## Background
Households with hard floors and rugs want them vacuumed and wiped daily while nobody is at home. We need a laser-navigating robot vacuum with a drip mop, a charging dock and a drip mat. The maker has injection moulding, presses, wire forming, machining and electronics assembly, with outside suppliers for castings, sintered parts, rubber, textiles, motors and cells.

## Goals
- Pass under furniture 110 mm off the floor, and turn on the spot between legs 420 mm apart; soft bristles do not count.
- Drive at 0.25 m/s or more, and cross 20 mm sills.
- Give 1,800 Pa of suction with the inlet shut.
- Hold 350 ml of dust and 120 ml of water.
- Clean for 2.5 hours on a charge, and recharge within 6 hours.
- Map rooms out to 5 m.
- Sense a push of 5 N from ahead, and stop at stairs.
- Let the owner empty the dust, free the main brush of hair and wash the cloth without tools.

## Constraints
- Volume: 1,000,000 a year.
- Robot mass: 4 kg at most. It will be picked up by its front edge.
- Rating: 58 W at 14.4 V.
- The dock stands against a wall, within 150 × 150 mm of floor and 110 mm of height, without its cord. It takes 100 to 240 V through a standard IEC 60320 C7 cord.
- The parked robot's wet cloth must not mark the floor.
- Use is indoors, among dust, hair, damp and tap water.
- Household appliance safety to IEC 60335-1; laser Class 1 to IEC 60825-1.

---

## Fitting under the sofa and between the chair legs

1. **A round body.** A straight front 350 mm wide puts its corners √(175² + 175²) = 247 mm from the axle's middle, so it sweeps 495 mm and fails the 420 mm gap. A round body with its wheels on the diameter sweeps 2 × 178.5 = 357 mm, measured over the bumper's strip. The side brush's soft arms reach 190 mm from the centre and make it 380 mm.

2. **A turret for the laser.** Inside the body, walls and bin would block its view. Above the 80 mm deck it sees all round, between three posts. The cap ends at 96.5 mm. It is part of a guard that slides back 1.5 mm against a spring and breaks a light beam, so the robot knows when it is wedging itself under a shelf.

3. **Order from nose to tail.** Caster, battery, main brush, bin and fan follow each other, with the tank below at the rear. A rear drawer for the bin would need the space that the fan fills, so the bin lifts out under a lid. Its floor steps up from z 30 to 45, and the 74 mm fan reaches 17 mm under it.

## Getting over sills

4. **Sprung trailing arms.** With 10 mm of belly clearance, a 20 mm sill would lift fixed wheels off the floor. Each arm is 66 mm long and swings down 24°, which lowers the tyre by 27 mm. The spring has a rate of 0.58 N/mm and is stretched 26 mm, so it pulls with 15 N. At levers of 38 and 65 mm that gives 8.8 N at the tyre. At full drop only about 3 N remains.

5. **Wheel drive.** Four spur stages give 60:1, and 5,000 rpm becomes 84 rpm, or 0.3 m/s on a 70 mm tyre. The rated 0.2 N m gives 5.7 N a tyre, together a third of the robot's 34 N weight. Peak torque of 0.62 N m puts 0.62/0.0144 = 43 N on the last teeth, about 43/(4 × 0.8 × 0.35) = 38 MPa; damp nylon yields near 45, so fatigue has still to be worked out. At an estimated 95% a stage it takes 0.62/(60 × 0.95⁴) = 12.7 mN m from the motor, which is bought for a peak of 13; at 93% it would take 13.8, and so a stronger motor. Gears alternate between acetal and nylon, so that like does not run on like. With half the robot's weight on one wheel, its 688 ball bearing carries 17 × 21.8/13.3 = 28 N, far below its static rating of about 0.6 kN.

6. **A ramped nose.** The bumper's strip slopes from z 14.5 to 21.5, so a 20 mm sill meets a ramp.

## Moving dirt and water

7. **A floating brush.** The 158.5 mm roller hangs on a carrier that rises 4.5° over rugs and sinks onto two rubber skids on bare floor. Two gear stages, 6.2:1 together, bring 8,400 rpm down to about 1,350. The side brush reaches 46 mm beyond the body's wall and turns at 324 rpm.

8. **The air path.** At an estimated 8 l/s, air passes the 66 × 10.5 mm spout at 11.5 m/s. It then goes through bin, pleated filter, hood, fan and rear vents. A soft TPU skirt joins the carrier's spout to a collar under the bin, because a rigid duct would stop the carrier floating.

9. **Water by gravity.** A pump in the removable tank would need power contacts there. Two felt wicks feed the cloth instead, and air returns through the cloth, so a wet cloth slows the flow. Dripping does not stop when the robot parks, so a PET mat lies under it.

## Touching, seeing and charging

10. **One bumper on three posts.** The middle slot is the pivot and the outer slots are wider, so the bumper slides 3.5 mm or swings 0.93° each way. Two steel leaves, 0.4 N/mm each, together hold it out with 1.9 N. The light barriers trip at half travel, at 3.3 N. Four infrared sensors look down for stairs.

11. **Charging from below.** Contacts in the dock's tower would push on the moving bumper. Two bronze springs rise through a low ramp to pads beside the caster instead.

12. **Power.** Eight cells give 14.4 V × 5.2 Ah = 75 Wh. At 58 W the pack supplies 4 A, more than one 3 A socket contact may carry, so each pole has two cores.

## Making a million a year

- Housings, cases and gears are injection moulded. Main shells are mostly 2.4 mm thick with 1° of draft; ribs have 0.6°. Slides form the windows, vents and cross holes.
- ABS serves most shells. Glass-filled nylon is kept for the wheel housings, which anchor the wheel springs. V0 grades enclose the dock's mains parts.
- Leaves, contacts, pads and hinge plates are stamped; foam, rubber, cloth and the flat mat are die-cut, but the tray that must replace the mat has to be moulded. Coil springs are wound, guard wires bent, the caster's stem is cold-headed, and the roller's core is sawn from tube.
- Motors, fan, battery, ranging head, bearings, filter, mains supply and C8 inlet are bought.

## Assembly and service

1. Build the wheel modules, side drive, brush carrier and laser unit on the bench.
2. Fit pads, caster, wheel modules and side drive to the chassis from below. Add leaves, sensors, carrier, fan and ducts.
3. Screw down the main board, plug in its leads while they can be reached, and add its shield.
4. Fit the upper shell, then laser, guard, bin, lid, bumper, buttons and front panel.
5. From below, add the bumper strip, battery, bottom cover, roller, guard and side brush. Slide the tank in from behind.

Long leads run along the rim, clear of the wheel wells. Those to wheel motors and brush carrier have slack for the swing. Bin, roller guard and tank come off by finger latches. The side brush has one screw, and the battery lies behind the bottom cover's seven.

## Check against the brief

- Height under furniture: met, 96.5 mm.
- Turning gap: met, 380 mm over the side brush's arms.
- Speed: met by calculation, 0.3 m/s.
- 20 mm sills: to be tested. At the step a wheel's lever is √(35² − 15²) = 31.6 mm, so a peak of 0.4 N m would lift 12.7 N a wheel, or 25 N of the robot's 34 N. Nothing shows that the caster would carry the rest, so each wheel drive has a peak of 19.6 × 0.0316 = 0.62 N m, enough for half of the allowed 4 kg. Friction alone would have to reach 31.6/15 = 2.1, so the tread's blocks must hook over the sill's edge, and their hold, gears and motor have to be tested for it.
- Suction: the fan is rated at 2,000 Pa, and keeps about 1,810 Pa when the 58 W limit slows it, which leaves little for leaks; to be tested at the mouth, and a shortfall needs a more efficient fan. Missed in the everyday programme: fan and main brush share 12 W there, so the fan gives less than 2,000 × (12/36)^(2/3) = 960 Pa. This stays open: full suction for 2.5 hours needs 58 × 2.5 = 145 Wh, about twice the pack, unless the buyer, still to be asked, allows it in a shorter programme.
- Dust and water: about 390 and 140 ml by estimate; to be measured.
- 2.5 hours: missed at full power, to be tested in the everyday programme. It needs an average of 75/2.5 = 30 W; at 58 W the charge lasts 1.3 hours. The everyday programme therefore slows fan and main brush until the robot averages 0.9 × 30 = 27 W, which gives 0.9 × 75/27 = 2.5 hours and leaves a tenth of the charge for the way back to the dock. Wheels, side brush and an estimated 5 W for the electronics take up to 8 + 2 + 5 = 15 W, so fan and main brush share 12 W; run time and pick-up have to be tested at that.
- Recharge: 5.2 Ah/1.3 A = 4 hours plus the taper; to be tested.
- Mapping: met by the head's rated 6 m.
- 5 N push: met by calculation from dead ahead, 3.3 N; to be tested off centre.
- Stairs: to be tested.
- Care without tools: met for dust and cloth. The main brush comes out by hand, and a comb kept under the lid pulls off the hair.
- Volume: met in the choice of processes; output to be proved.
- Mass: to be weighed; the estimated 3.5 kg and 0.14 kg of water come within a tenth of 4 kg.
- Lifting by the front edge: not shown. Ribs on the strip catch lugs on the chassis, but only beside the wheels. A pull at the nose presses the tongues up against the front panel with at least 175/148 = 1.2 times its force, and only four snap hooks hold that. Their strength has to be worked out, or screws added, and the lift tested.
- 58 W at 14.4 V: to be tested. The ratings of fan, main brush, wheels and side brush alone add up to 36 + 12 + 8 + 2 = 58 W, which leaves nothing for the electronics. The controller therefore reads the pack's current through a shunt, and slows the fan when the whole robot would draw more. An estimated 5 W for the electronics leaves the fan 31 W and, as its pressure follows power to the 2/3, 2,000 × (31/36)^(2/3) = 1,810 Pa.
- Dock: met, 124 × 127 × 98 mm, with a C7 cord and a 100 to 240 V supply.
- Floor under the wet cloth: missed. The mat lies under it when the robot docks nose first, but a flat sheet can let the tank's 140 ml run off toward the mains dock; before release it must become a closed tray that leaves the mains cord outside, with a low, sloping rim that the robot can climb and back over without peeling off its cloth, and be tested with a full tank, also for wet wheel tracks. The rim's height and slope, and its way round the dock's ramp, have still to be worked out.
- Dust, hair, damp and tap water: not shown; hair at the bearings, lime in the wicks and damp at the boards have to be tested.
- Safety standards: to be tested.

The model still has the flat mat.

Still open: the wheels lose grip near full drop and may need stiffer springs; they have no mechanical brake, so the stop at a stair by shorted windings has to be worked out; the lid has no catch, and there is no separate stop button, about which the buyer has still to be asked.

design.py (build123d, millimetres) builds the pieces and their assembly, and ends with product, the parts list, where each made piece names the folder of its shop programs. Its other words: bodies: what moves as one, the first standing still; joins: how the copies of a body hold; joints: a tree, each at 0 in the pose drawn; stops: copies that meet at the end of a range; couples: gears, screws, belts and cables; followers: pushed along until they touch; rolls: how it runs on the floor; springs: their two ends; cables: drawn only; order: each copy with the way it comes from, and how far; show: about six seconds of the product at work; along: threaded on before the wire is fixed; slings: cloth or cord fast to two bodies; bends: pressed aside as the other moves; limbs: a latch, tab or flap that bends as part of its piece; yearly: how many are made in a year; spec: the ratings, loads, sizes and flows of such a product; drives: what moves each axis. Part 1 of 5:

FILE: design.py
"""Round laser-navigating robot vacuum with drip mop, dock and drip mat. It faces -y; its left side is +x."""

from functools import cache
from math import acos, asin, atan2, cos, degrees, dist, hypot, pi, radians, sin, sqrt, tan

from build123d import *


# Mouldings and screws
WALL = 1.8
SKIN = 2
SHELL_T = 2.4  # wall of chassis, shell, bumper and bottom cover
RIB_T = 1.4  # at the root
DRAFT = 1
RIB_DRAFT = 0.6
SEAT_DRAFT, LAND = 2, 2.7  # a moulded seat is straight over its land only
LEAD_IN = 0.4
PLAY = 0.2
PRESS, PIN_PRESS = 0.08, 0.02  # interference on the diameter: of bearings and pegs, and of small pins that are shut in at both ends
BIG, SMALL, TINY, MOTOR_SCREW, SMALL_MOTOR_SCREW = 2.9, 2.2, 1.9, 3, 2.5  # ST2.9, ST2.2, ST1.9, M3 and M2.5
PILOT = {BIG: 2.3, SMALL: 1.7, TINY: 1.5}
CLEAR = {BIG: 3.3, SMALL: 2.6, MOTOR_SCREW: 3.4, SMALL_MOTOR_SCREW: 2.9}
BOSS = {BIG: 6, SMALL: 5}
SIDES = (1, -1)  # left, right

# Outer body
BODY_R, BUMPER_R, TOP_Z = 174, 175, 80
SHELL_Z, SHOULDER_Z, CREST_R = 21, 75, 171.6
SHELL_END, BUMPER_END = 17, 9
PANEL_R, DECK_Z, SEAM_GAP = 161, 77.4, 0.4
RIM = [(161.5, 76.2), (166.2, 77.7), (170.6, TOP_Z)]
TRIM_T = 1.2
DECK_FRONT_R, DECK_T = 156.5, 2.8
SCOOP = (-20, 20, 150, 167)
SCOOP_Z = 73
DECK_FIELDS, DECK_FIELD_DEPTH = [(52, 74, -122, -84), (76, 96, -112, -66), (102, 138, -72, -34)], 0.4  # sunk between the ribs that carry the front panel
LAMP_HOLE, RESET_HOLE, SERVICE_HOLE_D = (-64, 7), (-78, 7), 2
VENT_Z, VENT_PITCH, VENT_H, VENT_DEPTH, VENT_RIB, VENT_ANGLE = 49, 5.4, 2.2, 0.7, 2.5, 150
VENT_SIDE = [(-30, 37), (-31, 35.5), (-32, 33), (-35, 30), (-45, 16)]  # ends of the slots, from the middle row out
VENT_MIDDLE = [51, 50, 48, 45, 36]

# Bumper
BUMPER_Z, STRIP_Z, STRIP_IN_R, STRIP_R, STRIP_ANGLE = 17.5, 14.5, 167, 178.5, 77
STRIP_RAMP, BUMPER_HEEL = ((172.5, STRIP_Z), (STRIP_R, 21.5)), 2  # the ramp lifts the nose onto a 20 mm sill
BUMPER_TRAVEL = 3.5
STRIP_SCREW_R, STRIP_SCREW_ANGLES, STRIP_BOSS_Z = 170, (13.5, 27.5, 55, 84.5), 26
FRONT_WINDOW, FRONT_WINDOW_Z = (46, 10), 58
SIDE_WINDOW, SIDE_WINDOW_Z, SIDE_WINDOW_ANGLE = (36, 12), 51, -82
GUIDES = [(0, -148), (108, -103), (-108, -103)]  # posts that guide the bumper
GUIDE_D, TONGUE_Z, TONGUE_W, SWING_PLAY = 4, 73, 14, 1.2
BUMPER_SWING = round(degrees(BUMPER_TRAVEL / 2 / GUIDES[1][0]), 2)  # about the middle post, with one side home and the other out
FLANK_X, FLANK_Y, FLANK_LUG, FLANK_RIBS = 163.2, (-8, 22), (169.6, -7, 8), (-4, 3)  # flats that leave the bumper's ends room, and lugs that rest on its strip
FLAG_X, FLAG_Y, FLAG_Z = 88, -137.5, 45
LEAF_X, LEAF_Y, LEAF_Z = 31, -156.5, 37
LEAF_T, LEAF_W, LEAF_ROOT, LEAF_L, LEAF_ANGLE, LEAF_BEND_R = 0.3, 7, 12, 27, 5.5, 3
LEAF_RUNS, LEAF_HOLE, LEAF_PRELOAD = [(LEAF_ROOT, LEAF_ANGLE), (LEAF_L, 0)], 5, 5

# Turret, lid and buttons
TURRET = (0, -30)
TURRET_R, TURRET_TOP, TURRET_SKIRT_Z, TURRET_RING_R, TURRET_POST_W = 39, 96.5, 88, 41.2, 4.5
TRIM_RING = (44, 51, 54)  # inside, lap, outside
RECESS_Z = 73.4
FLANGE = [(-37, -80), (37, -80), (68, -60), (68, -8), (52, 11.4), (-52, 11.4), (-68, -8), (-68, -60)]
FLANGE_SCREWS, FLANGE_POST_D, FLANGE_POST_Z = [(27, -73.5), (-27, -73.5), (50, 0), (-50, 0)], 3.8, RECESS_Z + 1.5
TURRET_TRAVEL, TURRET_SENSOR_AT, TURRET_SENSOR_Z = 1.5, (-55, -10), 64.5  # the guard slides back under low furniture, and breaks a beam half way
TURRET_SPRING_AT, TURRET_SPRING = (-52, -38, 71.4), (0.4, 4, 8, 18, 13)  # rear seat; wire, outside, coils, free and fitted length
HINGE_X, HINGE_Y, HINGE_Z, LID_OPEN = 84, -40.5, 71.2, 95
NECK_R, NECK_DEPTH, NECK_W, TRUNNION_D = (14, 19), 17.4, 16, 4
HINGE_PLATE, HINGE_PLATE_T = (-14, 14, -12, 9.5), 1.5
HINGE_SCREWS = [(0, -8.5), (11.2, 6.3), (-11.2, 6.3)]
PANEL_HOOKS, PANEL_HOOK_W, PANEL_HOOK_Z = [(44, -139), (122, -82)], 8, 70.4
BUTTONS = [(0, -124), (32.5, -120.5), (-32.5, -120.5)]
BUTTON_D, LIGHT_RING_D, BUTTON_TRAVEL = 15.6, 19.6, 0.3

# Chassis and bottom cover
PLATE_Z, PLATE_TOP, CHASSIS_R = 23, 26, 171.2
NOSE_R, NOSE_AT = 165.8, (0, BUMPER_TRAVEL)
COVER_Z, COVER_FLAT_R, COVER_R = 10, 150, 171.3
SEAT_Y, BULGE_X, BULGE_Y, BULGE_R, BULGE_SLOPE = 58, 117, 122, 26, 20
COVER_FRONT_SCREWS = [(42, -32), (-42, -32), (98, -94), (-75, -121)]
COVER_REAR_SCREWS = [(144, 74), (-144, 74), (0, 163)]
CUP_SEAT, CUP_H = 2.6, 4.4
PILLARS, PILLAR_Z = [(x * s, y) for x, y in ((64, -132), (146, 42), (121, 95)) for s in SIDES], 62
NOSE_WALLS = [(-134, 119, 32), (-54, 40, 72), (-164, 38, 72)]  # start, sweep and top of each arc
REAR_WALLS = [(8, 98, 29), (8, 38, 70), (76, 29, 70), (134, 38, 70)]
RIBS = [((118, 42), (121, 92), 48), ((123, 97), (133, 105), 48), ((149, 43), (163, 47), 48), ((132, 36), (143, 41), 48), ((145, -36), (159, -42), 48),
        ((64, -107), (64, -129), 48), ((65.5, -135), (70, -145), 31), ((104, 55), (104, 102), 48)]
TUB_RIBS = (-70, -35, 0, 35, 70)
DECK_RIBS, DECK_RIB_Z = [((103, 60), (146, 60)), ((103, 80), (135, 80)), ((40, 109), (40, 152)), ((70, 110), (70, 141)), ((100, 110), (100, 121))], 70
BATTERY_BAY, BATTERY_BAY_Z, BATTERY_PLAY = (-70, 72, -106, -62), 53.2, 1.2
BATTERY_Z, BATTERY_PAD, BATTERY_TAB = (COVER_Z + SHELL_T + 0.2, BATTERY_BAY_Z - 2), (40, 30, 3), (22, 18, 0.2)
BATTERY_ENDS = [(sum(BATTERY_BAY[:2]) / 2 + s * 47, sum(BATTERY_BAY[2:]) / 2) for s in SIDES]
BATTERY_LEAD, SOCKET, SOCKET_EARS, MODULE_LEAD = (83, -92), (7, 15, 11), [(0, 11.5), (0, -11.5)], (82, -58)
MODULE_SLOT, CLIFF_SLOT = (8, 18), (8, 4.6)  # they pass a JST PH plug of 7 ways, and a GH plug of 4
BRUSH_BAY, BRUSH_BAY_STEP, BRUSH_BAY_Z = (-102.7, 102.7, -17, 53), 33, (48.5, 28.2)
TUB_X, TUB_Z = 59.6, 18
PADS, PAD_W, PAD_T, PAD_Z = [(38, -128), (-38, -128)], 18, 0.4, 10.4
PAD_FACE, PAD_LEG_W, PAD_CATCH_Z = 14, 6, 16.6
PAD_RUNS = [(7.8, 90), (5.6, 40), (0.7, -70), (2, 0)]  # each straight of a leg and the bend after it
CLIFF_ANGLES, CLIFF_R, CLIFF_Z, CLIFF_PEG, CLIFF_EAR = (17, -17, 66, -66), 164.5, 16, (11.5, 3), (17.8, 5.5)
SENSOR_BOARD, SENSOR_BOARD_Y, SENSOR_BOARD_Z = (17, 7, 1), 5.2, 20.6
CLIFF_BAFFLE, CLIFF_EYE_X, CLIFF_LEAD_Y = (1.2, 6.6), 3.3, 4
BUMP_SENSOR_AT, BUMP_SENSOR_Z = (FLAG_X, -129.2), 40  # the flags break the beams at half of the bumper's travel
RECEIVER_AT, RECEIVER_Z = (0, -151), 53
WALL_SENSOR_AT, WALL_SENSOR_Z = (-152, -21.5), 40
TAPE_SENSOR_AT, BIN_SENSOR_AT, BIN_SENSOR_Z = (56, -114), (73, 93), 44
SERVICE_AT, SERVICE_Z = ((LAMP_HOLE[0] + RESET_HOLE[0]) / 2, LAMP_HOLE[1] - 6), 65
SPEAKER_ANGLE, SPEAKER_R, SPEAKER_LUG, SPEAKER_Z = 151, 160, 22, 33

# Gear cases: z runs from the motor's face
CASE_SPLIT, CASE_DEPTH, CASE_WALL, TIP_ROOM = 6.4, 12.8, 1.6, 0.5
GEAR_Z, GEAR_L, GEAR_W = 2.4, 8.2, 3.4
GEAR_PIN, GEAR_PIN_L, GEAR_PIN_Z, BEARING_Z, BEARING_W = 2, 12, 0.5, -4, 5
SHAFT_FLAT, SHAFT_PRESS, MOTOR_THREAD = 0.4, 0.06, 3.9
PRESSURE_ANGLE, SHIFT, BACKLASH = 20, 0.3, 0.16
STAGES = [(0.5, 12, 32), (0.6, 13, 36), (0.7, 13, 38), (0.8, 13, 36)]  # module, pinion, wheel: 60 to 1
SIDE_STAGES = STAGES[:3]  # 22 to 1
BRUSH_STAGES = [(0.8, 12, 40), (0.8, 14, 26)]  # 6.2 to 1
EAR_R = 3.2
CAN_370, CAN_385 = (24.4, 31, 2, 17, 6.4, MOTOR_SCREW), (27.7, 38, 2.3, 16, 10, SMALL_MOTOR_SCREW)  # diameter, length, shaft, screw circle, bearing boss, thread
CAN_500 = (32, 19.5, 2, 17, 6.2, SMALL_MOTOR_SCREW)

# Wheel modules
TRACK, TYRE_R, TYRE_W, WHEEL_RIM_R, TREAD, TREAD_BLOCKS = 235, 35, 18, 28, 2, 20
ARM_PIVOT, ARM_DROP = (-65, 25), 24
WHEEL_MOTOR_Y, CASE_X, SLEEVE_R, SLEEVE_L = -50, 127.5, 13.5, 9
PIVOT_D, BARREL_D, BARREL_L = 3, 7, 23.5
HORN, HORN_T, SPRING_D, SPRING_WIRE, SPRING_X, ANCHOR_Y = (-6, 28), 3.4, 6, 0.8, 130.4, 23
HORN_Z = SPRING_X - CASE_X - HORN_T / 2  # the hook centres on the horn's neck, and so keeps the spring off the tyre
ARM_STOP = 20
WHEEL_EARS = [(16, 19), (1, -13), (66, 12)]
WHEEL_WELL = [(105, -73), (134, -73), (141.4, -61), (144, -42), (144, 27.5), (130.6, 27.5), (130.6, 41), (105, 41)]
MOTOR_WELL, WELL_Z = (74.5, 110, -73, -29.5), (71.6, 51)
MODULE_SCREWS = [(116, 45.5), (148, -8), (69.5, -55.5)]
MODULE_Z, MODULE_TOP = 12.7, 48
DROP_SWITCH_AT, DROP_SWITCH_Z, DROP_SWITCH_W = (94.5, -68), 32, 5.8
DROP_SWITCH_HOLES, DROP_LEVER_AT, DROP_LEVER_SWING = [(-3.25, 0), (3.25, 0)], (-5.6, 5.65), 17

# Caster
CASTER, CASTER_WELL_R, CASTER_WELL_Z, CASTER_SOCKET_Z = (0, -132), 24, 31, 45
TRAIL, ROLLER_R, ROLLER_W, FORK_R, FORK_TOP, STEM_D = 8, 12, 20, 22.5, 30, 4
STEM_BEAD_D, STEM_BEAD_Z, SOCKET_FINGER_Z = 3.4, 43.4, 36  # four fingers hold the stem, which pulls out from below with 15 N

# Main brush
BRUSH_AXIS, BRUSH_R, BRUSH_X, BRUSH_TWIST = (11, 19), 18.5, (-81, 77.5), -40  # the blades' ends lead, and sweep toward the spout
CORE_D, CORE_WALL, SLEEVE_D = 16, 1.5, 19
CARRIER_PIVOT, CARRIER_ARM_X, CARRIER_ARM_W, CARRIER_FOOT_Y = (-42, 20.2), 62.1, 4.5, -17
CARRIER_DROP, CARRIER_FLOAT = 1.4, 4.5  # on a bare floor it sinks onto its skids, and the bristles are bent by 0.4
CHAMBER_R, CHAMBER_X, SHELF_Z, SHELF_Y = 20.5, (-93, 85), (14.5, 16.5), (-13, 43)
BRUSH_MOTOR = (-20, 30.6)  # from the roller's axis
CARRIER_SCREWS = [(27, -3.5), (36, -3.5), (-26, -3.5)]
BRUSH_EARS = [(-19, -3), (-3, 35)]
SPOUT, SPOUT_Z = (-36, 30, 18, 28.5), 43.8
CLAMP_AT = (55.6, -49)
GUARD_Z, GUARD_T, GUARD_RIM_Z, MOUTH = 4, 1.6, 9.5, (-83, 83, -9.5, 29.5)
GUARD = [(-96, -15.5), (101.7, -15.5), (101.7, 51), (-101.7, 51), (-101.7, -10)]
GUARD_FLAT = [(-95, -13), (100.7, -13), (100.7, 39), (-100.7, 39), (-100.7, -7.5)]
LATCH_X, WIRE_X, WIRE_D, WIRE_Y, WIRE_LEG = 48, 28, 1, (-11.3, 35.5), 3.1
LATCH_WINDOW, LATCH_BEAM_T, LATCH_BARB = (36, 60, 35.5, 47.5), 1.8, 0.8
LATCH_TAB_X, LATCH_TAB_Z, LATCH_BEAM_Z = (38, 46), 5, (6.8, 11.6)
CAP_X, CAP_W, PEG_W = (-96, -86), 14, 6

# Side brush
SPINDLE, SIDE_MOTOR, SIDE_CASE_Z = (-112, -92), (-87, -91), 32.3
SIDE_EARS, SIDE_MOUNTS = [(-82, -80.5), (-90.5, -118)], [(-97, -79.5), (-76.5, -109.5)]
SIDE_ARM_R, SIDE_TIP_R, SIDE_TIP_Z, SIDE_HUB_Z, SIDE_ANGLE = 44, 76, 5.5, 7, -93
TUFT_D, TUFT_HOLE, TUFT_DROOP = 3, (2.7, 8), 15  # the soft arm stretches round the tuft; set at this slope, a straight tuft would reach 4 under the floor
DISH_R, DISH_Z, HAIR_RING_R = (22, 40), 17, 15.5

# Laser scanner: x and y from the turret's axis, but the well's from the body's
ROTOR_R, ROTOR_Z, ROTOR_TOP, BELT_Z, BELT_D = 31.5, 68.2, 92.5, 70.2, 1.2
LASER_Z, LASER_BASE_R, LASER_MOTOR, LASER_BEARING_Z = 61, 35, (50, -13), 59.5
PULLEY_R, MOTOR_PULLEY_R, ENCODER_TEETH, LASER_MOTOR_TURN = 29.5, 4, 15, 75
LASER_SCREWS = [(-35.5, -22), (-22, 32), (33, 22), (30, -33)]
LASER_WELL = [(-22, -69.5), (42, -69.5), (68, -57), (68, -30), (38, 8.5), (-27, 8.5), (-42, -12), (-42, -57)]
LASER_BOARD, LASER_BOARD_Z, LASER_BOARD_SCREWS = (-25, 27, -16, 16), 57, [(-21, 0), (23, 0)]
LASER_PLUGS = {"main": (-25, -9.5, 180), "motor": (16, -16, -90)}
EYE_D, EYE_H, TOOTH_W, INDEX_TOOTH_W = 3, 5.4, 4.6, 2.3
ROTOR_SCREW_R, HEAD_SCREWS, OPTICS, OPTICS_Z = 25.5, [(19, -3), (-19, -3)], [(-12, 7), (11, 10)], 84

# Bin, fan and ducts
BIN_X, BIN_Y, BIN_TOP, BIN_WALL = (-100.3, 63.3), (14.2, 39.2, 105.8), 77, 2
BIN_FLOOR, DOOR_Z, GRIP_Z = [(BIN_Y[1], 30), (80, 30.5), (87, 45), (BIN_Y[2], 45.4)], 52, 71.8
DOOR_HINGE, KNUCKLE_R, DOOR_PIN, DOOR_OPEN = (37.2, 32), 1.9, (1.5, 10), 100
DOOR_POCKET_Y, DOOR_BARB, DOOR_BARB_W = 33.5, 0.8, 8
TONGUE_X, TONGUE_Y, TONGUE_T, TONGUE_GAP = (-6, 20, 28), 31.5, 1.6, 1  # from the latch's middle: tip, root and end of the arm that lies along the bin's rim
FILTER, FILTER_Z, PLEATS = (145, 20, 22), 58.5, 57  # 410 cm2 of paper, which takes 300 Pa at 8 l/s
FILTER_SEAL, FILTER_GAP, FILTER_SEAT = (1.2, 6), 0.9, 10  # the seal is squeezed by a quarter
BIN_LATCH_X, BIN_LATCH_Z, BIN_WELL_Z = -21, 71.4, 52.5
BIN_LATCH_W, BIN_LATCH_FOOT, BIN_LATCH_SWING = 12, (15.2, 16.8, 56.6, 60.5), 6.5
TOOL_RECESS, TOOL_Z = (65.8, 100, 15, 108), 70.4
TOOL_AT, TOOL_PEG, TOOL_PEG_D = (TOOL_RECESS[0] + 0.6, TOOL_RECESS[2] + 1), (13, 42), 5
FAN, FAN_R, FAN_Z, FAN_TOP, FAN_EYE_D, FAN_HEADING = (-24, 126), 37, 26.4, 44, 30, 135
FAN_LUGS, FAN_LUG_Z = [(43, 8), (30, -31), (-34, -27)], 33
HOOD_Y, HOOD_Z, HOOD_LUGS = 107.1, (48, 69), [(-25.5, 8), (25.5, 8)]
OUTLET = [(-84.5, 122.5), (-60, 147), (-52, 170), (-125, 150), (-114, 127)]
OUTLET_SCREW, OUTLET_TOP, OUTLET_MOUTH = (-92, 134), 68, (-75, 155)

# Main board
BOARD = [(-68, -122), (-50, -122), (-50, -143), (50, -143), (50, -122), (100, -122), (100, -77), (-68, -77)]
BOARD_Z, BOARD_T = 60, 1.6
BOARD_SCREWS, SHIELD_SCREWS = [(-52, -100), (66, -100)], [(17, -112), (-17, -112)]
SHIELD, SHIELD_TOP, SHIELD_T = (-43, 56, -131, -88), 71.2, 1
KEY_H = 5
PLUGS = {  # the mouth of each socket at the board's edge, and the way it faces
    "left wheel": (78, -77, 90), "right wheel": (-56, -77, 90), "brush": (61, -77, 90), "laser": (-39, -77, 90), "deck": (-27, -77, 90),
    "rear": (100, -89, 0), "bin": (100, -106, 0), "left flank": (100, -116, 0), "left bumper": (50, -128.5, 0), "right bumper": (-50, -128.5, 180),
    "battery": (77, -122, -90), "pads": (27, -143, -90), "left cliff": (41, -143, -90), "right cliff": (-41, -143, -90), "receiver": (-22, -143, -90), "tape": (-31.5, -143, -90),
    "side brush": (-68, -96, 180), "wall": (-68, -106.5, 180), "right flank": (-68, -116, 180)}
PLUG_Z = 63.5

# Water tank
TANK_R, TANK_Z, TANK_WALL, TANK_LOW, TANK_TOP = 169, 2.5, 1.8, 9.6, 20.7
SKI, CLOTH_FRONT, TANK_WING_Y = ((53, 8.6), (66.5, 0.8)), 69, 97  # the front edge is a ramp that shields the cloth's hem
RAIL_X, RAIL_Y, RAIL_LIP = 118, (60, 96), (115.4, 74)  # ledges on the bottom cover, and where the tank's lips begin
AIR_PIPE, AIR_PIPE_D = (-70, 138), 1.6
FILL_AT, FILL_D, FILL_TAB, DRIPS, DRIP_D = (70, 138), 10, 10, [(45, 145), (-45, 145)], 8
CATCH_PEGS, CATCH_Z, CATCH_X, CATCH_Y = [(127.5, 90.5), (135.4, 89)], (11.5, 19), 135.4, 60.3
HOOK_X, HOOK_Y, CATCH_BARB = 137, (66, 69.5), 2
CLOTH_T, MAT_T = 2.5, 0.5
FASTENERS, FASTENER = [(0, 150), (95, 85), (-95, 85)], (40, 16, 0.8)

# Dock: x from the tower's middle toward the wall, y along it
DOCK, DOCK_L, DOCK_D, DOCK_H, DOCK_BASE_Z = (233, -10), 126, 49, 98, 13
RAMP_X, RAMP_W, RAMP_Z, RAMP_KNEE, CASTER_NOTCH = -99, 106, (6, 8.4), -27, 25  # the ramp's length, and its height at nose and middle
DOCK_PILLARS, DOCK_BOARD_Z, DOCK_BOARD = [(15, 31.5), (15, -31.5)], 82, (-18, 19, -44, 44)
BEACON_X, BEACON_Y, BEACON_SLIT = -4.5, (-7, 0, 7), 2  # their leads; they look at the window
DOCK_TERMINALS = {"plus in": (-4, 15), "minus in": (-4, 21), "plus out": (-9, -38), "minus out": (-9, 38)}
INLET_X, INLET_Y, INLET_Z, INLET_W = 1, (4 - DOCK_L / 2, 19 - DOCK_L / 2), 16, 17
POLE_Z, POLE_PITCH, LOBE_R = 14.5, 8.6, 4.1  # IEC 60320 C7 and C8
TERMINAL_ROOM, INLET_SCREWS, INLET_BOSS_Z = 9, [(-14, -45), (16, -45)], 6
CONTACT_Y, CONTACT_X, CONTACT_Z, CONTACT_T, CONTACT_W = 38, -27, 4, 0.5, 8
CONTACT_BEND_R, CONTACT_HOLE, CONTACT_PRELOAD = 1, 4, 6
CONTACT_RUNS = [(36, 45), (10.1, -45), (3, -25), (18, 25), (2, 0)]  # straights and bends: the robot rides up the gentle flank and sinks the hump by 2, the tail presses up under the ramp
CORD_D, CORD_NOTCH = 5.5, (-76, -55)
DOCK_LEADS = [(-15, 32), (-15, -32)]
SUPPLY_LUGS = [(-6, 28), (-6, -28)]
MAT_AT, MAT_R, MAT_EDGE = (35, 2), 200, 176
MAT_HOLES, MAT_HOLE_D = [(94, 147), (94, -147), (-49, 174), (-49, -174)], 21

UPRIGHT = (Align.CENTER, Align.CENTER, Align.MIN)
FAR = 400


# ---------------------------------------------------------------- outlines and features

def polar(r, angle, at=(0, 0)):
    return at[0] + r * cos(radians(angle)), at[1] + r * sin(radians(angle))


def bearing_from_nose(r, angle):
    return polar(r, angle - 90)


def both(points):
    return [(x * s, y) for s in SIDES for x, y in points]


def moved(points, by):
    return [(x + by[0], y + by[1]) for x, y in points]


def plan(points, grow=0, r=0):
    """A polygon, grown all round, with its outer corners rounded."""
    if sum(a[0] * b[1] - a[1] * b[0] for a, b in zip(points, [*points[1:], points[0]])) < 0:
        points = points[::-1]
    corners, outer = [], []
    for a, b, c in zip([points[-1], *points], points, [*points[1:], points[0]]):
        u, v = (Vector(b) - Vector(a)).normalized(), (Vector(c) - Vector(b)).normalized()
        corners.append(Vector(b) + Vector(u.Y + v.Y, -u.X - v.X) * (grow / (1 + u.dot(v))))
        if u.cross(v).Z > 0:
            outer.append(corners[-1])
    with BuildSketch(mode=Mode.PRIVATE) as outline:
        Polygon(*[(p.X, p.Y) for p in corners], align=None)
        if r:
            fillet([v for v in outline.vertices() if any((Vector(v) - p).length < 1e-4 for p in outer)], r + grow)
    return outline.sketch


def oblong(x0, x1, y0, y1, grow=0, r=0):
    return plan([(x0, y0), (x1, y0), (x1, y1), (x0, y1)], grow, r)


def tile(w, h, at=(0, 0), r=0):
    return oblong(at[0] - w / 2, at[0] + w / 2, at[1] - h / 2, at[1] + h / 2, r=r)


def disc(r, at=(0, 0)):
    with BuildSketch(mode=Mode.PRIVATE) as outline:
        with Locations(at):
            Circle(r)
    return outline.sketch


def hexagon(across):
    return plan([polar(across / sqrt(3), 60 * k) for k in range(6)])


def hull(circles, grow=0):
    """The outline of a band drawn tight round circles, each (centre, radius)."""
    circles = [(at, r + grow) for at, r in circles]
    reach = lambda c, a: c[0][0] * cos(radians(a)) + c[0][1] * sin(radians(a)) + c[1]
    touched = [max(circles, key=lambda c: reach(c, a)) for a in range(360)]
    ring = [c for c, before in zip(touched, [touched[-1], *touched]) if c != before]
    ways = [degrees(atan2(b[1] - a[1], b[0] - a[0]) - acos((ra - rb) / dist(a, b))) for (a, ra), (b, rb) in zip(ring, [*ring[1:], ring[0]])]
    with BuildSketch(mode=Mode.PRIVATE) as outline:
        with BuildLine():
            for k, (at, r) in enumerate(ring):
                after, start, end = ring[(k + 1) % len(ring)], ways[k - 1], ways[k]
                ThreePointArc(polar(r, start, at), polar(r, start + (end - start) % 360 / 2, at), polar(r, end, at))
                Line(polar(r, end, at), polar(after[1], end, after[0]))
        make_face()
    return outline.sketch


def slot(a, b, r):
    return hull([(a, r), (b, r)])


def prism(outline, z0, z1, lean=DRAFT):
    """A solid that has this outline at z0 and leans inward toward z1."""
    solid = Solid.extrude(Pos(0, 0, z0) * outline.face(), (0, 0, z1 - z0))
    if lean:
        walls = [f for f in solid.faces() if abs(f.normal_at().Z) < 0.5]
        solid = solid.draft(walls, Plane((0, 0, z0), z_dir=(0, 0, z1 - z0)), lean)
    return solid


def pad(outlines, z0, z1, lean=DRAFT, mode=Mode.ADD):
    add([prism(o, z0, z1, lean) for o in (outlines if isinstance(outlines, list) else [outlines])], mode=mode)


def pocket(outlines, z0, z1, lean=DRAFT):
    pad(outlines, z0, z1, lean, Mode.SUBTRACT)


def posts(points, d, z0, z1, lean=RIB_DRAFT, mode=Mode.ADD):
    """Round posts from z0, d across at their tip z1."""
    pad([disc(d / 2 + abs(z1 - z0) * tan(radians(lean)), p) for p in points], z0, z1, lean, mode)


def holes(points, d, z0, z1, lean=0):
    posts(points, d, z0, z1, lean, Mode.SUBTRACT)


def seats(points, d, z0, z1):
    """Holes with a lead-in at their mouth z0; deep ones are drafted down to a straight land."""
    way, drafted = 1 if z1 > z0 else -1, abs(z1 - z0) - LEAD_IN - LAND
    r, land = (d / 2 + drafted * tan(radians(SEAT_DRAFT if d > 7 else RIB_DRAFT)), [(d / 2, z1 - way * LAND)]) if drafted > 0.25 else (d / 2, [])
    add([Pos(p) * turned([(0, z0), (r + LEAD_IN, z0), (r, z0 + way * LEAD_IN), *land, (d / 2, z1), (0, z1)]) for p in points], mode=Mode.SUBTRACT)


def bosses(points, screw, root, tip, depth, cored_from=None):
    """Bosses for thread-forming screws; tall ones are cored from behind."""
    way = 1 if tip > root else -1
    posts(points, BOSS[screw], root, tip)
    seats(points, PILOT[screw], tip, tip - way * depth)
    if cored_from is not None:
        holes(points, screw + PLAY, cored_from, tip - way * depth, RIB_DRAFT)


def section(points):
    """An outline through points; a pair of points stands for an arc through the first to the second."""
    with BuildSketch(mode=Mode.PRIVATE) as outline:
        with BuildLine():
            here = points[0]
            for step in [*points[1:], points[0]]:
                if isinstance(step, list):
                    ThreePointArc(here, *step)
                    here = step[1]
                elif dist(here, step) > 1e-6:
                    Line(here, step)
                    here = step
        make_face()
    return outline.sketch


def turned(points, start=90, sweep=360):
    """A section of (radius, z) points, revolved about z."""
    return Solid.revolve(Rot(0, 0, start) * Plane.XZ.location * section(points).face(), sweep, Axis.Z)


def along_x(outline, x0, x1):
    """An outline in y and z, extruded along x."""
    return Plane.YZ.location * prism(outline, x0, x1, 0)


def along_y(outline, y0, y1):
    """An outline in x and z, extruded along y."""
    return Plane.XZ.location * prism(outline, -y0, -y1, 0)


def block(x0, x1, y0, y1, z0, z1):
    return prism(oblong(x0, x1, y0, y1), z0, z1, 0)


def other_hand(piece, about=Plane.YZ):
    with BuildPart() as twin:
        add(mirror(piece, about, mode=Mode.PRIVATE))
    return twin.part


def cored(blank, cores):
    """A moulding less what its side cores form; each core is (solids, the way it draws out)."""
    with BuildPart() as moulding:
        add(blank)
        for solids, _ in cores:
            add(solids, mode=Mode.SUBTRACT)
    return moulding.part


def outer_r(foot_r, foot_z, z):
    return foot_r - (z - foot_z) * tan(radians(DRAFT))


# ---------------------------------------------------------------- outer body

def rim_line(drop):
    return [(r, z - drop) for r, z in RIM]


def side_wall(foot_r, foot_z):
    """The section of the wall and its dished rim, from the rim's inner edge underneath round to the same edge on top."""
    seat, under = rim_line(TRIM_T), rim_line(TRIM_T + SKIN)
    return [under[0], under[1:], (outer_r(foot_r, foot_z, SHOULDER_Z) - SHELL_T, SHOULDER_Z), (foot_r - SHELL_T, foot_z), (foot_r, foot_z),
            (outer_r(foot_r, foot_z, SHOULDER_Z), SHOULDER_Z), (CREST_R + foot_r - BODY_R, TOP_Z), RIM[2], seat[2], seat[1::-1]]


def hinge_points(points):
    return both(moved(points, (HINGE_X, HINGE_Y)))


@cache
def upper_shell_blank():
    under = DECK_Z - DECK_T
    inner = RIM[0][0] - PLAY
    well = (BIN_X[0] - 0.7, BIN_X[1] + 0.7, BIN_Y[0] - 0.7, BIN_Y[2] + 0.7)
    hinge_seats = [plan(hinge_points([(HINGE_PLATE[i], HINGE_PLATE[j]) for i, j in ((0, 2), (1, 2), (1, 3), (0, 3))])[k:k + 4], 0.4) for k in (0, 4)]
    with BuildPart() as shell:
        # rear wall, rim and deck
        add(turned([(0, under), (inner - SKIN, under), (inner - SKIN + 0.5, TONGUE_Z), *side_wall(BODY_R, SHELL_Z), (inner, DECK_Z), (0, DECK_Z)], start=-90))
        pocket(oblong(-FAR, FAR, -FAR, SHELL_END - 0.6), SHELL_Z - 1, TOP_Z + 1, -RIB_DRAFT)
        pad(disc(DECK_FRONT_R), under, DECK_Z, 0)
        add(turned([(DECK_FRONT_R - SKIN, under), (DECK_FRONT_R - SKIN + 0.3, 65), (DECK_FRONT_R - 0.3, 65), (DECK_FRONT_R, under)], -128, 76))
        # bodies of the wells and recesses, under the deck
        pad(oblong(*well, WALL, 2), under, BIN_WELL_Z, RIB_DRAFT)
        pad(oblong(*TOOL_RECESS, WALL, 2), under, TOOL_Z - WALL)
        pad(plan(FLANGE, WALL + 0.3), under, RECESS_Z - WALL)
        pad([oblong(s * HINGE_X - 17, s * HINGE_X + 17, HINGE_Y - 14.5, HINGE_Y + 12) for s in SIDES], under, RECESS_Z - WALL)
        pad([tile(NECK_W + 12, 8, p) for p in hinge_points([(0, 0)])], RECESS_Z - WALL, HINGE_Z - 4)
        pad([tile(6.2, PANEL_HOOK_W + 4, p) for p in both(moved(PANEL_HOOKS, (-0.5, 0)))], under, PANEL_HOOK_Z)
        pad(plan(LASER_WELL, WALL), RECESS_Z - WALL, LASER_BOARD_Z)
        rim = rim_line(TRIM_T + 1)
        add(prism(oblong(*SCOOP, WALL, 7), TOP_Z, SCOOP_Z - WALL) & turned([(0, 60), (rim[2][0], 60), rim[2], rim[1::-1], (inner - 1, under + 1), (0, under + 1)], -90))
        pad([slot(*ends, RIB_T / 2) for a, b in DECK_RIBS for ends in zip(both([a]), both([b]))], under, DECK_RIB_Z, RIB_DRAFT)
        half = TONGUE_W / 2 + SWING_PLAY + PLAY
        tongues = [oblong(x - half, x + half, y - 30, y + 10) for x, y in GUIDES]
        pad([oblong(x - half - WALL, x + half + WALL, y - 30, y + 12) & disc(DECK_FRONT_R - 0.4) for x, y in GUIDES], under, TONGUE_Z - SKIN)
        (sx, sy, sz), (_, coil, _, _, fitted) = TURRET_SPRING_AT, TURRET_SPRING
        trough = (sx - coil / 2 - 0.3, sx + coil / 2 + 0.3, sy - fitted - 3, sy + 0.05)
        pad(oblong(*trough, WALL), RECESS_Z - WALL, sz - coil / 2 - WALL)
        # the wells and recesses themselves
        pocket(oblong(*well, r=2), DECK_Z, BIN_WELL_Z - 1, RIB_DRAFT)
        pocket(oblong(*TOOL_RECESS, r=2), DECK_Z, TOOL_Z)
        pocket([plan(FLANGE, 0.3), *hinge_seats], DECK_Z, RECESS_Z)
        pocket(tile(26, 4, (0, BIN_Y[0] - 2)), DECK_Z, DECK_Z - 2 * PLAY, 0)  # the guard's ring slides over this
        pocket(plan(LASER_WELL), RECESS_Z, LASER_BOARD_Z + WALL)
        pocket(hull([(TURRET, LASER_BASE_R - 3), (moved([LASER_MOTOR], TURRET)[0], CAN_500[0] / 2 + 0.7)]), LASER_BOARD_Z + WALL + 0.5, LASER_BOARD_Z - 1, 0)
        pocket(oblong(*SCOOP, r=7), TOP_Z, SCOOP_Z, 12)
        pocket(tongues, DECK_Z, TONGUE_Z - PLAY)
        pocket(oblong(*trough), RECESS_Z, sz - coil / 2)
        pocket(tile(9.6, 19, moved([(0, -5.5)], TURRET_SENSOR_AT)[0]), RECESS_Z, RECESS_Z - WALL, 0)
        pocket([oblong(*sorted((s * x0, s * x1)), y0, y1, r=1) for s in SIDES for x0, x1, y0, y1 in DECK_FIELDS], DECK_Z, DECK_Z - DECK_FIELD_DEPTH, 0)
        pocket([oblong(s * HINGE_X - NECK_W / 2 - 0.6, s * HINGE_X + NECK_W / 2 + 0.6, HINGE_Y - 4.6, HINGE_Y + 31) for s in SIDES], DECK_Z, HINGE_Z - 5)
        groove = section([(HINGE_Y - 2.15, HINGE_Z), [(HINGE_Y, HINGE_Z - 2.15), (HINGE_Y + 2.15, HINGE_Z)], (HINGE_Y + 2.25, RECESS_Z), (HINGE_Y - 2.25, RECESS_Z)])
        add([along_x(groove, s * HINGE_X - NECK_W / 2 - 4.5, s * HINGE_X + NECK_W / 2 + 4.5) for s in SIDES], mode=Mode.SUBTRACT)
        # notches for the brush motor, the fan's hood and the bin's latch
        pocket(oblong(41, 72, -31, 10.5), LASER_BOARD_Z - 1, 68)
        pocket(tile(FILTER[0] + 8, 10, (sum(BIN_X) / 2, BIN_Y[2] + 1)), BIN_WELL_Z - 1, HOOD_Z[1] + 2)
        pocket(tile(18, 4.6, (BIN_LATCH_X, BIN_Y[0] - 1.5)), BIN_WELL_Z - 1, BIN_LATCH_Z)
        # bosses, posts and openings
        bosses(PILLARS, BIG, under, PILLAR_Z, 12)
        bosses(moved(LASER_SCREWS, TURRET), SMALL, LASER_BOARD_Z + WALL, LASER_Z, 6)
        posts(FLANGE_SCREWS + hinge_points(HINGE_SCREWS), BOSS[SMALL], RECESS_Z - WALL, RECESS_Z - 5.6)
        posts(FLANGE_SCREWS, FLANGE_POST_D, RECESS_Z, FLANGE_POST_Z, 0)
        seats(FLANGE_SCREWS, PILOT[SMALL], FLANGE_POST_Z, RECESS_Z - 6)
        seats(hinge_points(HINGE_SCREWS), PILOT[SMALL], RECESS_Z, RECESS_Z - 6)
        posts(moved([TOOL_PEG], TOOL_AT), TOOL_PEG_D + PRESS, TOOL_Z, TOOL_Z + LAND, 0)
        holes(moved([TOOL_PEG], TOOL_AT), 2.4, TOOL_Z - WALL, TOOL_Z + 1, DRAFT)
        holes([LAMP_HOLE, RESET_HOLE], SERVICE_HOLE_D, DECK_Z, under)
        posts(GUIDES, GUIDE_D, TONGUE_Z - PLAY, DECK_Z - PLAY, 0)
        pocket([tile(2.4, PANEL_HOOK_W + 0.8, p) for p in both(moved(PANEL_HOOKS, (-0.5, 0)))], PANEL_HOOK_Z, DECK_Z, -DRAFT)
        holes(BUTTONS[:1], 30, DECK_Z, under)
        holes(BUTTONS[1:], 26, DECK_Z, under)
    return shell.part


def vent_cores():
    """Three groups of slots; the middle rows of the outer groups go through, either side of a rib."""
    floor = turned([(0, SHELL_Z), (BODY_R - VENT_DEPTH, SHELL_Z), (outer_r(BODY_R - VENT_DEPTH, SHELL_Z, TOP_Z), TOP_Z), (0, TOP_Z)])
    inside = prism(disc(BODY_R - SHELL_T - 0.6), SHELL_Z, TOP_Z)
    blade = lambda x0, x1, z: along_y(slot((x0, z), (x1, z), VENT_H / 2), BODY_R / 2, BODY_R + 6)
    round_wall = lambda along, s: s * bearing_from_nose(BODY_R, VENT_ANGLE - degrees(asin(along / BODY_R)))[0]
    rows = [(abs(k), VENT_Z + k * VENT_PITCH) for k in range(-4, 5)]
    blades = [blade(-VENT_MIDDLE[k], VENT_MIDDLE[k], z) - floor for k, z in rows]
    for s in SIDES:
        for k, z in rows:
            start, end = VENT_SIDE[k]
            spans, bottom = ([(start, end)], floor) if k == 4 else ([(start, -VENT_RIB), (VENT_RIB, end)], inside)
            blades += [blade(round_wall(a, s), round_wall(b, s), z) - bottom for a, b in spans]
    return [(blades, (0, 1, 0))]


def make_upper_shell():
    return cored(upper_shell_blank(), vent_cores())


def rim_trim(start):
    top, under = RIM, rim_line(TRIM_T)
    return turned([top[0], top[1:], under[2], under[1::-1]], start)


def make_rear_trim():
    with BuildPart() as trim:
        add(rim_trim(-90))
        pocket(oblong(-FAR, FAR, -FAR, SHELL_END + 1), 70, TOP_Z + 1, 0)
        pocket(oblong(*SCOOP, r=7), 70, TOP_Z + 1, 0)
    return trim.part


def make_bumper_trim():
    with BuildPart() as trim:
        add(rim_trim(90))
        pocket(oblong(-FAR, FAR, BUMPER_END - 1, FAR), 70, TOP_Z + 1, 0)
    return trim.part


def panel_disc():
    """The whole top, with the rebate for the turret's trim."""
    with BuildPart() as top:
        add(turned([(0, DECK_Z), (PANEL_R, DECK_Z), (PANEL_R - 0.05, TOP_Z - 0.6), (PANEL_R - 0.65, TOP_Z), (0, TOP_Z)], start=0))
        holes([TURRET], 2 * TRIM_RING[1], TOP_Z, DECK_Z)
        holes([TURRET], 2 * TRIM_RING[2], TOP_Z, TOP_Z - TRIM_T)
    return top.part


def seam_cut():
    """All ahead of the lid's edge, which is bevelled underneath to swing past the front panel."""
    y = SEAM_GAP / 2
    return along_x(plan([(-FAR, 70), (y + 1.6, 70), (y + 1.6, DECK_Z), (y, TOP_Z - 0.5), (y, 90), (-FAR, 90)]), -FAR, FAR)


def on_panel_hooks(points):
    """An outline in x and z, from the middle of each hook's arm outward."""
    return [along_y(plan([(s * min(x + u, BODY_R), z) for u, z in points]), y - PANEL_HOOK_W / 2, y + PANEL_HOOK_W / 2) for s in SIDES for x, y in PANEL_HOOKS]


@cache
def front_panel_blank():
    z = PANEL_HOOK_Z
    with BuildPart() as panel:
        add(panel_disc())
        pocket(oblong(-FAR, FAR, TURRET[1] - SEAM_GAP / 2, FAR), 70, TOP_Z + 1, 0)
        holes(BUTTONS[:1], LIGHT_RING_D + 0.1, TOP_Z, DECK_Z)
        holes(BUTTONS[1:], BUTTON_D + 2 * PLAY, TOP_Z, DECK_Z)
        add(on_panel_hooks([(-0.7, DECK_Z), (1.3, DECK_Z), (1.3, z - 1.1), (0.2, z - 3.2), (-0.6, z - 3.2)]))
        posts(GUIDES, GUIDE_D + 2 * SWING_PLAY + 2.6, DECK_Z, TONGUE_Z + SKIN + PLAY)  # keep the bumper's tongues down
        seats(GUIDES, GUIDE_D + 2 * PLAY, TONGUE_Z + SKIN + PLAY, DECK_Z)
    return panel.part


def front_panel_cores():
    """The backs of the barbs slope at 45 degrees, so that the panel can be prised off"""
    z = PANEL_HOOK_Z
    backs = on_panel_hooks([(0.6, DECK_Z), (0.6, z + 0.1), (1.3, z - 0.6), (FAR, z - 0.6), (FAR, DECK_Z)])
    return [(backs[:2], (1, 0, 0)), (backs[2:], (-1, 0, 0))]


def make_front_panel():
    return cored(front_panel_blank(), front_panel_cores())


def make_lid():
    with BuildPart() as lid:
        add(panel_disc())
        add(Pos(TURRET) * seam_cut(), mode=Mode.SUBTRACT)
        holes(hinge_points([(0, 22), (0, 27)]), 2.1, DECK_Z, DECK_Z + 1.1)  # locate the hinge arms
    return lid.part


def make_turret_trim():
    inside, lap, outside = TRIM_RING
    with BuildPart() as trim:
        add(turned([(inside, DECK_Z), (lap - 0.1, DECK_Z), (lap - 0.1, TOP_Z - TRIM_T), (outside - 0.1, TOP_Z - TRIM_T), (outside - 0.1, TOP_Z),
                    (inside + 2, TOP_Z), (inside, TOP_Z - 1.2)], 0, 180))
        add(seam_cut(), mode=Mode.SUBTRACT)
    return trim.part


def make_hinge_arm():
    """A gooseneck about its trunnion; x is the robot's y, y its z. A piece of its own, welded under the lid."""
    inner, outer = NECK_R
    rise, half = DECK_Z - HINGE_Z, RECESS_Z - HINGE_Z
    with BuildPart() as arm:
        with BuildSketch(mode=Mode.PRIVATE) as neck:
            Circle(outer)
            Circle(inner, mode=Mode.SUBTRACT)
            add(plan([(0, 0), polar(30, -LID_OPEN), (30, -30), (30, rise), (0, rise)]), mode=Mode.INTERSECT)
            add(slot((0, 0), polar(NECK_DEPTH - half, -LID_OPEN), half))
            add(plan([polar(11, -LID_OPEN), polar(inner + 1, -LID_OPEN), polar(inner + 1, -66), polar(inner, -66), polar(11, -80)]))  # heel
            add(plan([(inner, rise), (inner + 1, 0), (outer - 0.5, -1), (30, rise - WALL), (30, rise)]))  # foot
            add(oblong(-FAR, FAR, -NECK_DEPTH, FAR), mode=Mode.INTERSECT)
        for s in SIDES:
            pad(neck.sketch, 0, s * NECK_W / 2, RIB_DRAFT)
            posts([(0, 0)], TRUNNION_D - 0.1, 0, s * (NECK_W / 2 + 4))
            holes([(17.8, 2.6), (21.8, 3.2), polar(14.3, -86)], 2.4, s * NECK_W / 2, s * 1, RIB_DRAFT)  # core out foot and heel
        add([along_y(disc(1, (x, 0)), rise - 0.5, rise + 1) for x in (22, 27)])
    return arm.part


def make_hinge_plate():
    with BuildPart() as plate:
        pad(oblong(*HINGE_PLATE, r=1.5), 0, HINGE_PLATE_T, 0)
        holes(HINGE_SCREWS, CLEAR[SMALL], 0, HINGE_PLATE_T)
    return plate.part


def guide_slots(points, d, travel, play):
    """Slots in a piece that slides back over posts of this diameter, and stops at both ends."""
    return [oblong(x - d / 2 - play, x + d / 2 + play, y - travel - d / 2, y + d / 2, r=d / 2 - PLAY) for x, y in points]

def make_turret_guard():
    r, ring, top = TURRET_R, TURRET_RING_R, DECK_Z - PLAY
    own = lambda points: moved(points, (-TURRET[0], -TURRET[1]))
    cups = lambda radius: [slot((x, y), (x, y - TURRET_TRAVEL), radius) for x, y in own(FLANGE_SCREWS)]
    (sx, sy), (fx, fy), (_, coil, _, _, fitted) = *own([TURRET_SPRING_AT[:2], TURRET_SENSOR_AT]), TURRET_SPRING
    with BuildPart() as guard:
        pad(plan(own([(x, y - TURRET_TRAVEL * (y > TURRET[1])) for x, y in FLANGE])), top, top - WALL)
        pocket(tile(22, 8, (0, r)), top - WALL, top)
        # cups that slide under the screws' heads, the spring's seat and keeper, and the flag
        pad(cups(4.7), top - WALL, RECESS_Z)
        pocket(cups(3.3), top, FLANGE_POST_Z - PLAY)
        pocket(guide_slots(own(FLANGE_SCREWS), FLANGE_POST_D, TURRET_TRAVEL, PLAY), RECESS_Z, top, 0)
        pad(oblong(sx - 1.9, sx + 1.9, sy - fitted - 2, sy - fitted + 0.04), top - WALL, TURRET_SPRING_AT[2] - coil / 2 + 0.3, RIB_DRAFT)
        pad(oblong(sx - 0.7, sx + 0.7, sy - fitted - 1, sy - 3), top - WALL, TURRET_SPRING_AT[2] + coil / 2 + 0.3, 0)
        pad(oblong(fx - 0.7, fx + 0.7, fy - 14, fy - 6.5 - TURRET_TRAVEL / 2), top - WALL, TURRET_SENSOR_Z + 5, RIB_DRAFT)
        add(turned([(0, top), (ring, top), (ring - 0.3, TOP_Z - 0.5), (r + 0.9, TOP_Z - 0.2), (0, TOP_Z - 0.2)]))
        holes([(0, 0)], 2 * r + 0.6, RECESS_Z, TOP_Z, 2)
        add(turned([(r, TURRET_SKIRT_Z), (r - 0.1, TURRET_TOP - 2.8), (r - 1.6, TURRET_TOP), (0, TURRET_TOP), (0, TURRET_TOP - SKIN),
                    (r - SKIN - 0.8, TURRET_TOP - SKIN), (r - SKIN, TURRET_SKIRT_Z)]))
        post = plan([(r + 0.4, TOP_Z - 1), (r + 1.8, TOP_Z - 1), (r - 0.1, TURRET_SKIRT_Z + 0.5), (r - SKIN + 0.1, TURRET_SKIRT_Z + 0.5), (r - SKIN + 0.1, TURRET_SKIRT_Z - 1)])
        # a rib behind each post runs from the flange's underside into the cap
        rib = plan([(r - 1.5, top - WALL + 0.1), (r + 1, top - WALL + 0.1), (r + 1, TOP_Z - 1), (r - 1, TURRET_SKIRT_Z + 0.2), (r - 1.8, TURRET_TOP - SKIN + 0.5),
                    (r - 3.8, TURRET_TOP - SKIN + 0.5), (r - 3.5, TURRET_SKIRT_Z)])
        with PolarLocations(0, 3, -90):
            add(along_y(post, -TURRET_POST_W / 2, TURRET_POST_W / 2))
            add(along_y(rib, -TURRET_POST_W, TURRET_POST_W) & prism(tile(FAR, TURRET_POST_W - 0.5), TURRET_TOP, RECESS_Z, RIB_DRAFT))
    return guard.part


def plain_coil(wire, outside, length):
    with BuildPart() as spring:
        Cylinder(outside / 2, length, align=UPRIGHT)
        Cylinder(outside / 2 - wire, length, align=UPRIGHT, mode=Mode.SUBTRACT)
    return spring.part


def make_turret_spring():
    wire, outside, _, _, fitted = TURRET_SPRING
    return plain_coil(wire, outside, fitted)


def make_button():
    with BuildPart() as button:
        r, flange = BUTTON_D / 2, DECK_Z - 2 * PLAY  # it rides on its switch, clear of the panel
        add(turned([(0, TOP_Z), (r - 0.4, TOP_Z), (r, TOP_Z - 0.4), (r, flange), (r + 1.5, flange), (r + 1.5, flange - 1.2), (r - 1.4, flange - 1.2), (r - 1.5, TOP_Z - 1.6), (0, TOP_Z - 1.6)]))
        posts([(0, 0)], 3, TOP_Z - 1.6, BOARD_Z + BOARD_T + KEY_H)
    return button.part


def make_light_ring():
    with BuildPart() as ring:
        posts([(0, 0)], LIGHT_RING_D, DECK_Z, TOP_Z, 0)
        seats([(0, 0)], BUTTON_D + 2 * PLAY, DECK_Z, TOP_Z)
    return ring.part


def strip_screws():
    return both([bearing_from_nose(STRIP_SCREW_R, a) for a in STRIP_SCREW_ANGLES])


def window_outline(size, z, upright, grow=0):
    run, r = (size[0] - size[1]) / 2, size[1] / 2 + grow
    return slot((0, z - run), (0, z + run), r) if upright else slot((-run, z), (run, z), r)


@cache
def bumper_blank():
    with BuildPart() as bumper:
        add(turned(side_wall(BUMPER_R, BUMPER_Z)))
        pocket(oblong(-FAR, FAR, BUMPER_END + 0.6, FAR), BUMPER_Z - 1, TOP_Z + 1, -RIB_DRAFT)
        # slotted tongues, flags for the light barriers, and screw ribs: the middle slot is the pivot, and the outer two are wide enough to let it swing
        pad([oblong(x - TONGUE_W / 2, x + TONGUE_W / 2, y - 30, y + 5.5) & disc(RIM[0][0] + 0.05) for x, y in GUIDES], TONGUE_Z, TONGUE_Z + SKIN, 0)
        pocket(guide_slots(GUIDES[:1], GUIDE_D, BUMPER_TRAVEL, PLAY) + guide_slots(GUIDES[1:], GUIDE_D, BUMPER_TRAVEL, SWING_PLAY), TONGUE_Z, DECK_Z, 0)
        wall = turned([(0, BUMPER_Z), (BUMPER_R - 1, BUMPER_Z), (outer_r(BUMPER_R - 1, BUMPER_Z, SHOULDER_Z), SHOULDER_Z), (RIM[2][0], RIM[2][1] - 2), (RIM[0][0], TONGUE_Z + 1), (0, TONGUE_Z + 1)])
        add([prism(oblong(s * FLAG_X - 0.8, s * FLAG_X + 0.8, FLAG_Y - 20, FLAG_Y + 0.3), TOP_Z, FLAG_Z, RIB_DRAFT) & wall for s in SIDES])
        add([rib & wall for rib in screw_ribs(0, TOP_Z, BUMPER_Z)])
        add(turned([(BUMPER_R - BUMPER_HEEL, BUMPER_Z - PLAY), (BUMPER_R + 1, BUMPER_Z - PLAY), (BUMPER_R + 1, BUMPER_Z + BUMPER_HEEL + 1.2)]), mode=Mode.SUBTRACT)  # clears the strip's ramp
        seats(strip_screws(), PILOT[SMALL], BUMPER_Z, STRIP_BOSS_Z - 1.6)
    return bumper.part


def screw_ribs(grow, z0, z1):
    lug = slot((0, -STRIP_SCREW_R), (0, -BUMPER_R - 3), BOSS[SMALL] / 2 + 0.5 + grow)
    return [Rot(0, 0, s * a) * prism(lug, z0, z1, RIB_DRAFT) for s in SIDES for a in STRIP_SCREW_ANGLES]


def bumper_cores():
    """The two windows, and a lifter above each screw boss."""
    cores = []
    for size, z, angle, way in ((FRONT_WINDOW, FRONT_WINDOW_Z, 0, (0, -1, 0)), (SIDE_WINDOW, SIDE_WINDOW_Z, SIDE_WINDOW_ANGLE, (-1, 0, 0))):
        mouth = Plane.XZ.location * prism(window_outline(size, z, angle, 2.2), BUMPER_R + 3, BUMPER_R - 7, 18)
        cores.append(([Rot(0, 0, angle) * mouth], way))
    room = turned([(150, STRIP_BOSS_Z), *[(outer_r(BUMPER_R, BUMPER_Z, z) - SHELL_T, z) for z in (STRIP_BOSS_Z, 72)], (150, 72)], -92, 4)
    return cores + [([Rot(0, 0, s * a) * room], (0, 1, 0)) for s in SIDES for a in STRIP_SCREW_ANGLES]


def make_bumper():
    return cored(bumper_blank(), bumper_cores())


def window_pane(size, z, upright):
    """A pane bonded behind the bumper's wall; z runs outward."""
    skin = lambda back: Plane.XZ.location.inverse() * turned([(0, BUMPER_Z), (BUMPER_R - back, BUMPER_Z), (outer_r(BUMPER_R - back, BUMPER_Z, TOP_Z), TOP_Z), (0, TOP_Z)])
    with BuildPart() as pane:
        pad(window_outline(size, z, upright, 2.5), BUMPER_R - 10, BUMPER_R, 0)
        add(skin(SHELL_T), mode=Mode.INTERSECT)
        add(skin(SHELL_T + 1.3), mode=Mode.SUBTRACT)
    return pane.part


def make_front_window():
    return window_pane(FRONT_WINDOW, FRONT_WINDOW_Z, False)


def make_side_window():
    return window_pane(SIDE_WINDOW, SIDE_WINDOW_Z, True)


def make_bumper_strip():
    (foot, _), heel = STRIP_RAMP[0], BUMPER_R - BUMPER_HEEL + 0.35
    lip = [(foot - 1, STRIP_Z), *STRIP_RAMP, (STRIP_R - 0.1, 24), (BUMPER_R + 1.1, 27), (BUMPER_R + 0.35, 27), (BUMPER_R + 0.15, BUMPER_Z + BUMPER_HEEL), (heel, BUMPER_Z), (foot - 1, BUMPER_Z)]
    with BuildPart() as strip:
        add(turned([(STRIP_IN_R + 1, BUMPER_Z), (STRIP_IN_R, BUMPER_Z - 0.6), (STRIP_IN_R, STRIP_Z + 0.6), (STRIP_IN_R + 0.4, STRIP_Z), (foot - 0.5, STRIP_Z), (heel + 1, BUMPER_Z)]))
        pocket(oblong(-FAR, FAR, BUMPER_END, FAR), STRIP_Z, BUMPER_Z, 0)
        end_y = bearing_from_nose(STRIP_R, STRIP_ANGLE)[1]
        add(turned(lip) - along_x(plan([(end_y, 0), (end_y, 21), (end_y - 9, 30), (FAR, 30), (FAR, 0)]), -FAR, FAR))
        # ribs under the chassis's lugs carry the robot when it is picked up by the bumper
        pad([tile(5.6, WALL, (s * (FLANK_X + 5.8), y)) for s in SIDES for y in FLANK_RIBS], STRIP_Z + 1, PLATE_Z - PLAY, RIB_DRAFT)
        holes(strip_screws(), 4.6, STRIP_Z, BUMPER_Z - 1.3, DRAFT)
        holes(strip_screws(), CLEAR[SMALL], STRIP_Z, BUMPER_Z)
    return strip.part


def bent_strip(runs, radius, t, width):
    """A strip along x, underside on z = 0: straights, each with the bend after it (positive is up)."""
    with BuildPart() as strip:
        with BuildSketch(Plane.XZ):
            here, heading, lower, upper = (0, 0), 0, [(0, 0)], [(0, t)]
            for length, bend in runs:
                here = polar(length, heading, here)
                lower.append(here)
                upper.append(polar(t, heading + 90, here))
                if bend:
                    turn, r = (90, radius + t) if bend > 0 else (-90, radius)
                    centre = polar(r, heading + turn, here)
                    lower.append([polar(r, heading + bend * k - turn, centre) for k in (0.5, 1)])
                    upper.append([polar(r - t * turn / 90, heading + bend * k - turn, centre) for k in (0.5, 1)])
                    here, heading = lower[-1][1], heading + bend
            add(section([*lower, upper[-1], *retraced(upper)]))
        extrude(amount=width / 2, both=True)
    return strip.part


def retraced(steps):
    """The steps of a section, run backward from the last."""
    ends = [s[1] if isinstance(s, list) else s for s in steps]
    return [[s[0], before] if isinstance(s, list) else before for s, before in zip(steps[:0:-1], ends[-2::-1])]


def make_bumper_leaf():
    with BuildPart() as leaf:
        add(bent_strip(LEAF_RUNS, LEAF_BEND_R, LEAF_T, LEAF_W))
        holes([(LEAF_HOLE, 0)], CLEAR[SMALL], 0, LEAF_T)
    return leaf.part


# ---------------------------------------------------------------- chassis and bottom cover

def body_outline(rear_r):
    return (disc(NOSE_R, NOSE_AT) & oblong(-FLANK_X, FLANK_X, -FAR, FAR)) + (disc(rear_r) & oblong(-FAR, FAR, SHELL_END, FAR))


def bulge(inset, front):
    """The low part of the underside behind the brush, at the level of the tank's seat."""
    x, y, r = BULGE_X - inset, BULGE_Y - inset, BULGE_R - inset
    return section([(-x, front), (x, front), (x, y - r), [polar(r, 45, (x - r, y - r)), (x - r, y)], (r - x, y), [polar(r, 135, (r - x, y - r)), (-x, y - r)]])


def cliff_places(z=0):
    return [Pos(*NOSE_AT, z) * Rot(0, 0, a) * Pos(0, -CLIFF_R) for a in CLIFF_ANGLES]


def cliff_outline(grow=0):
    return hull([((x, 1.6), 1.6) for x in (-13.4, 13.4)] + [((x, 6.2), 5.8) for x in (-7.5, 7.5)], grow)


def xy(place, point=(0, 0)):
    p = (place * Pos(point)).position
    return p.X, p.Y


def speaker_place():
    return Rot(0, 0, SPEAKER_ANGLE) * Pos(0, -SPEAKER_R, SPEAKER_Z)


def side_well():
    return [((x, -y), r + CASE_WALL) for (x, y), r in side_train().rooms] + [(p, EAR_R) for p in SIDE_EARS + SIDE_MOUNTS] + [(SIDE_MOTOR, CAN_370[0] / 2 + 0.3)]
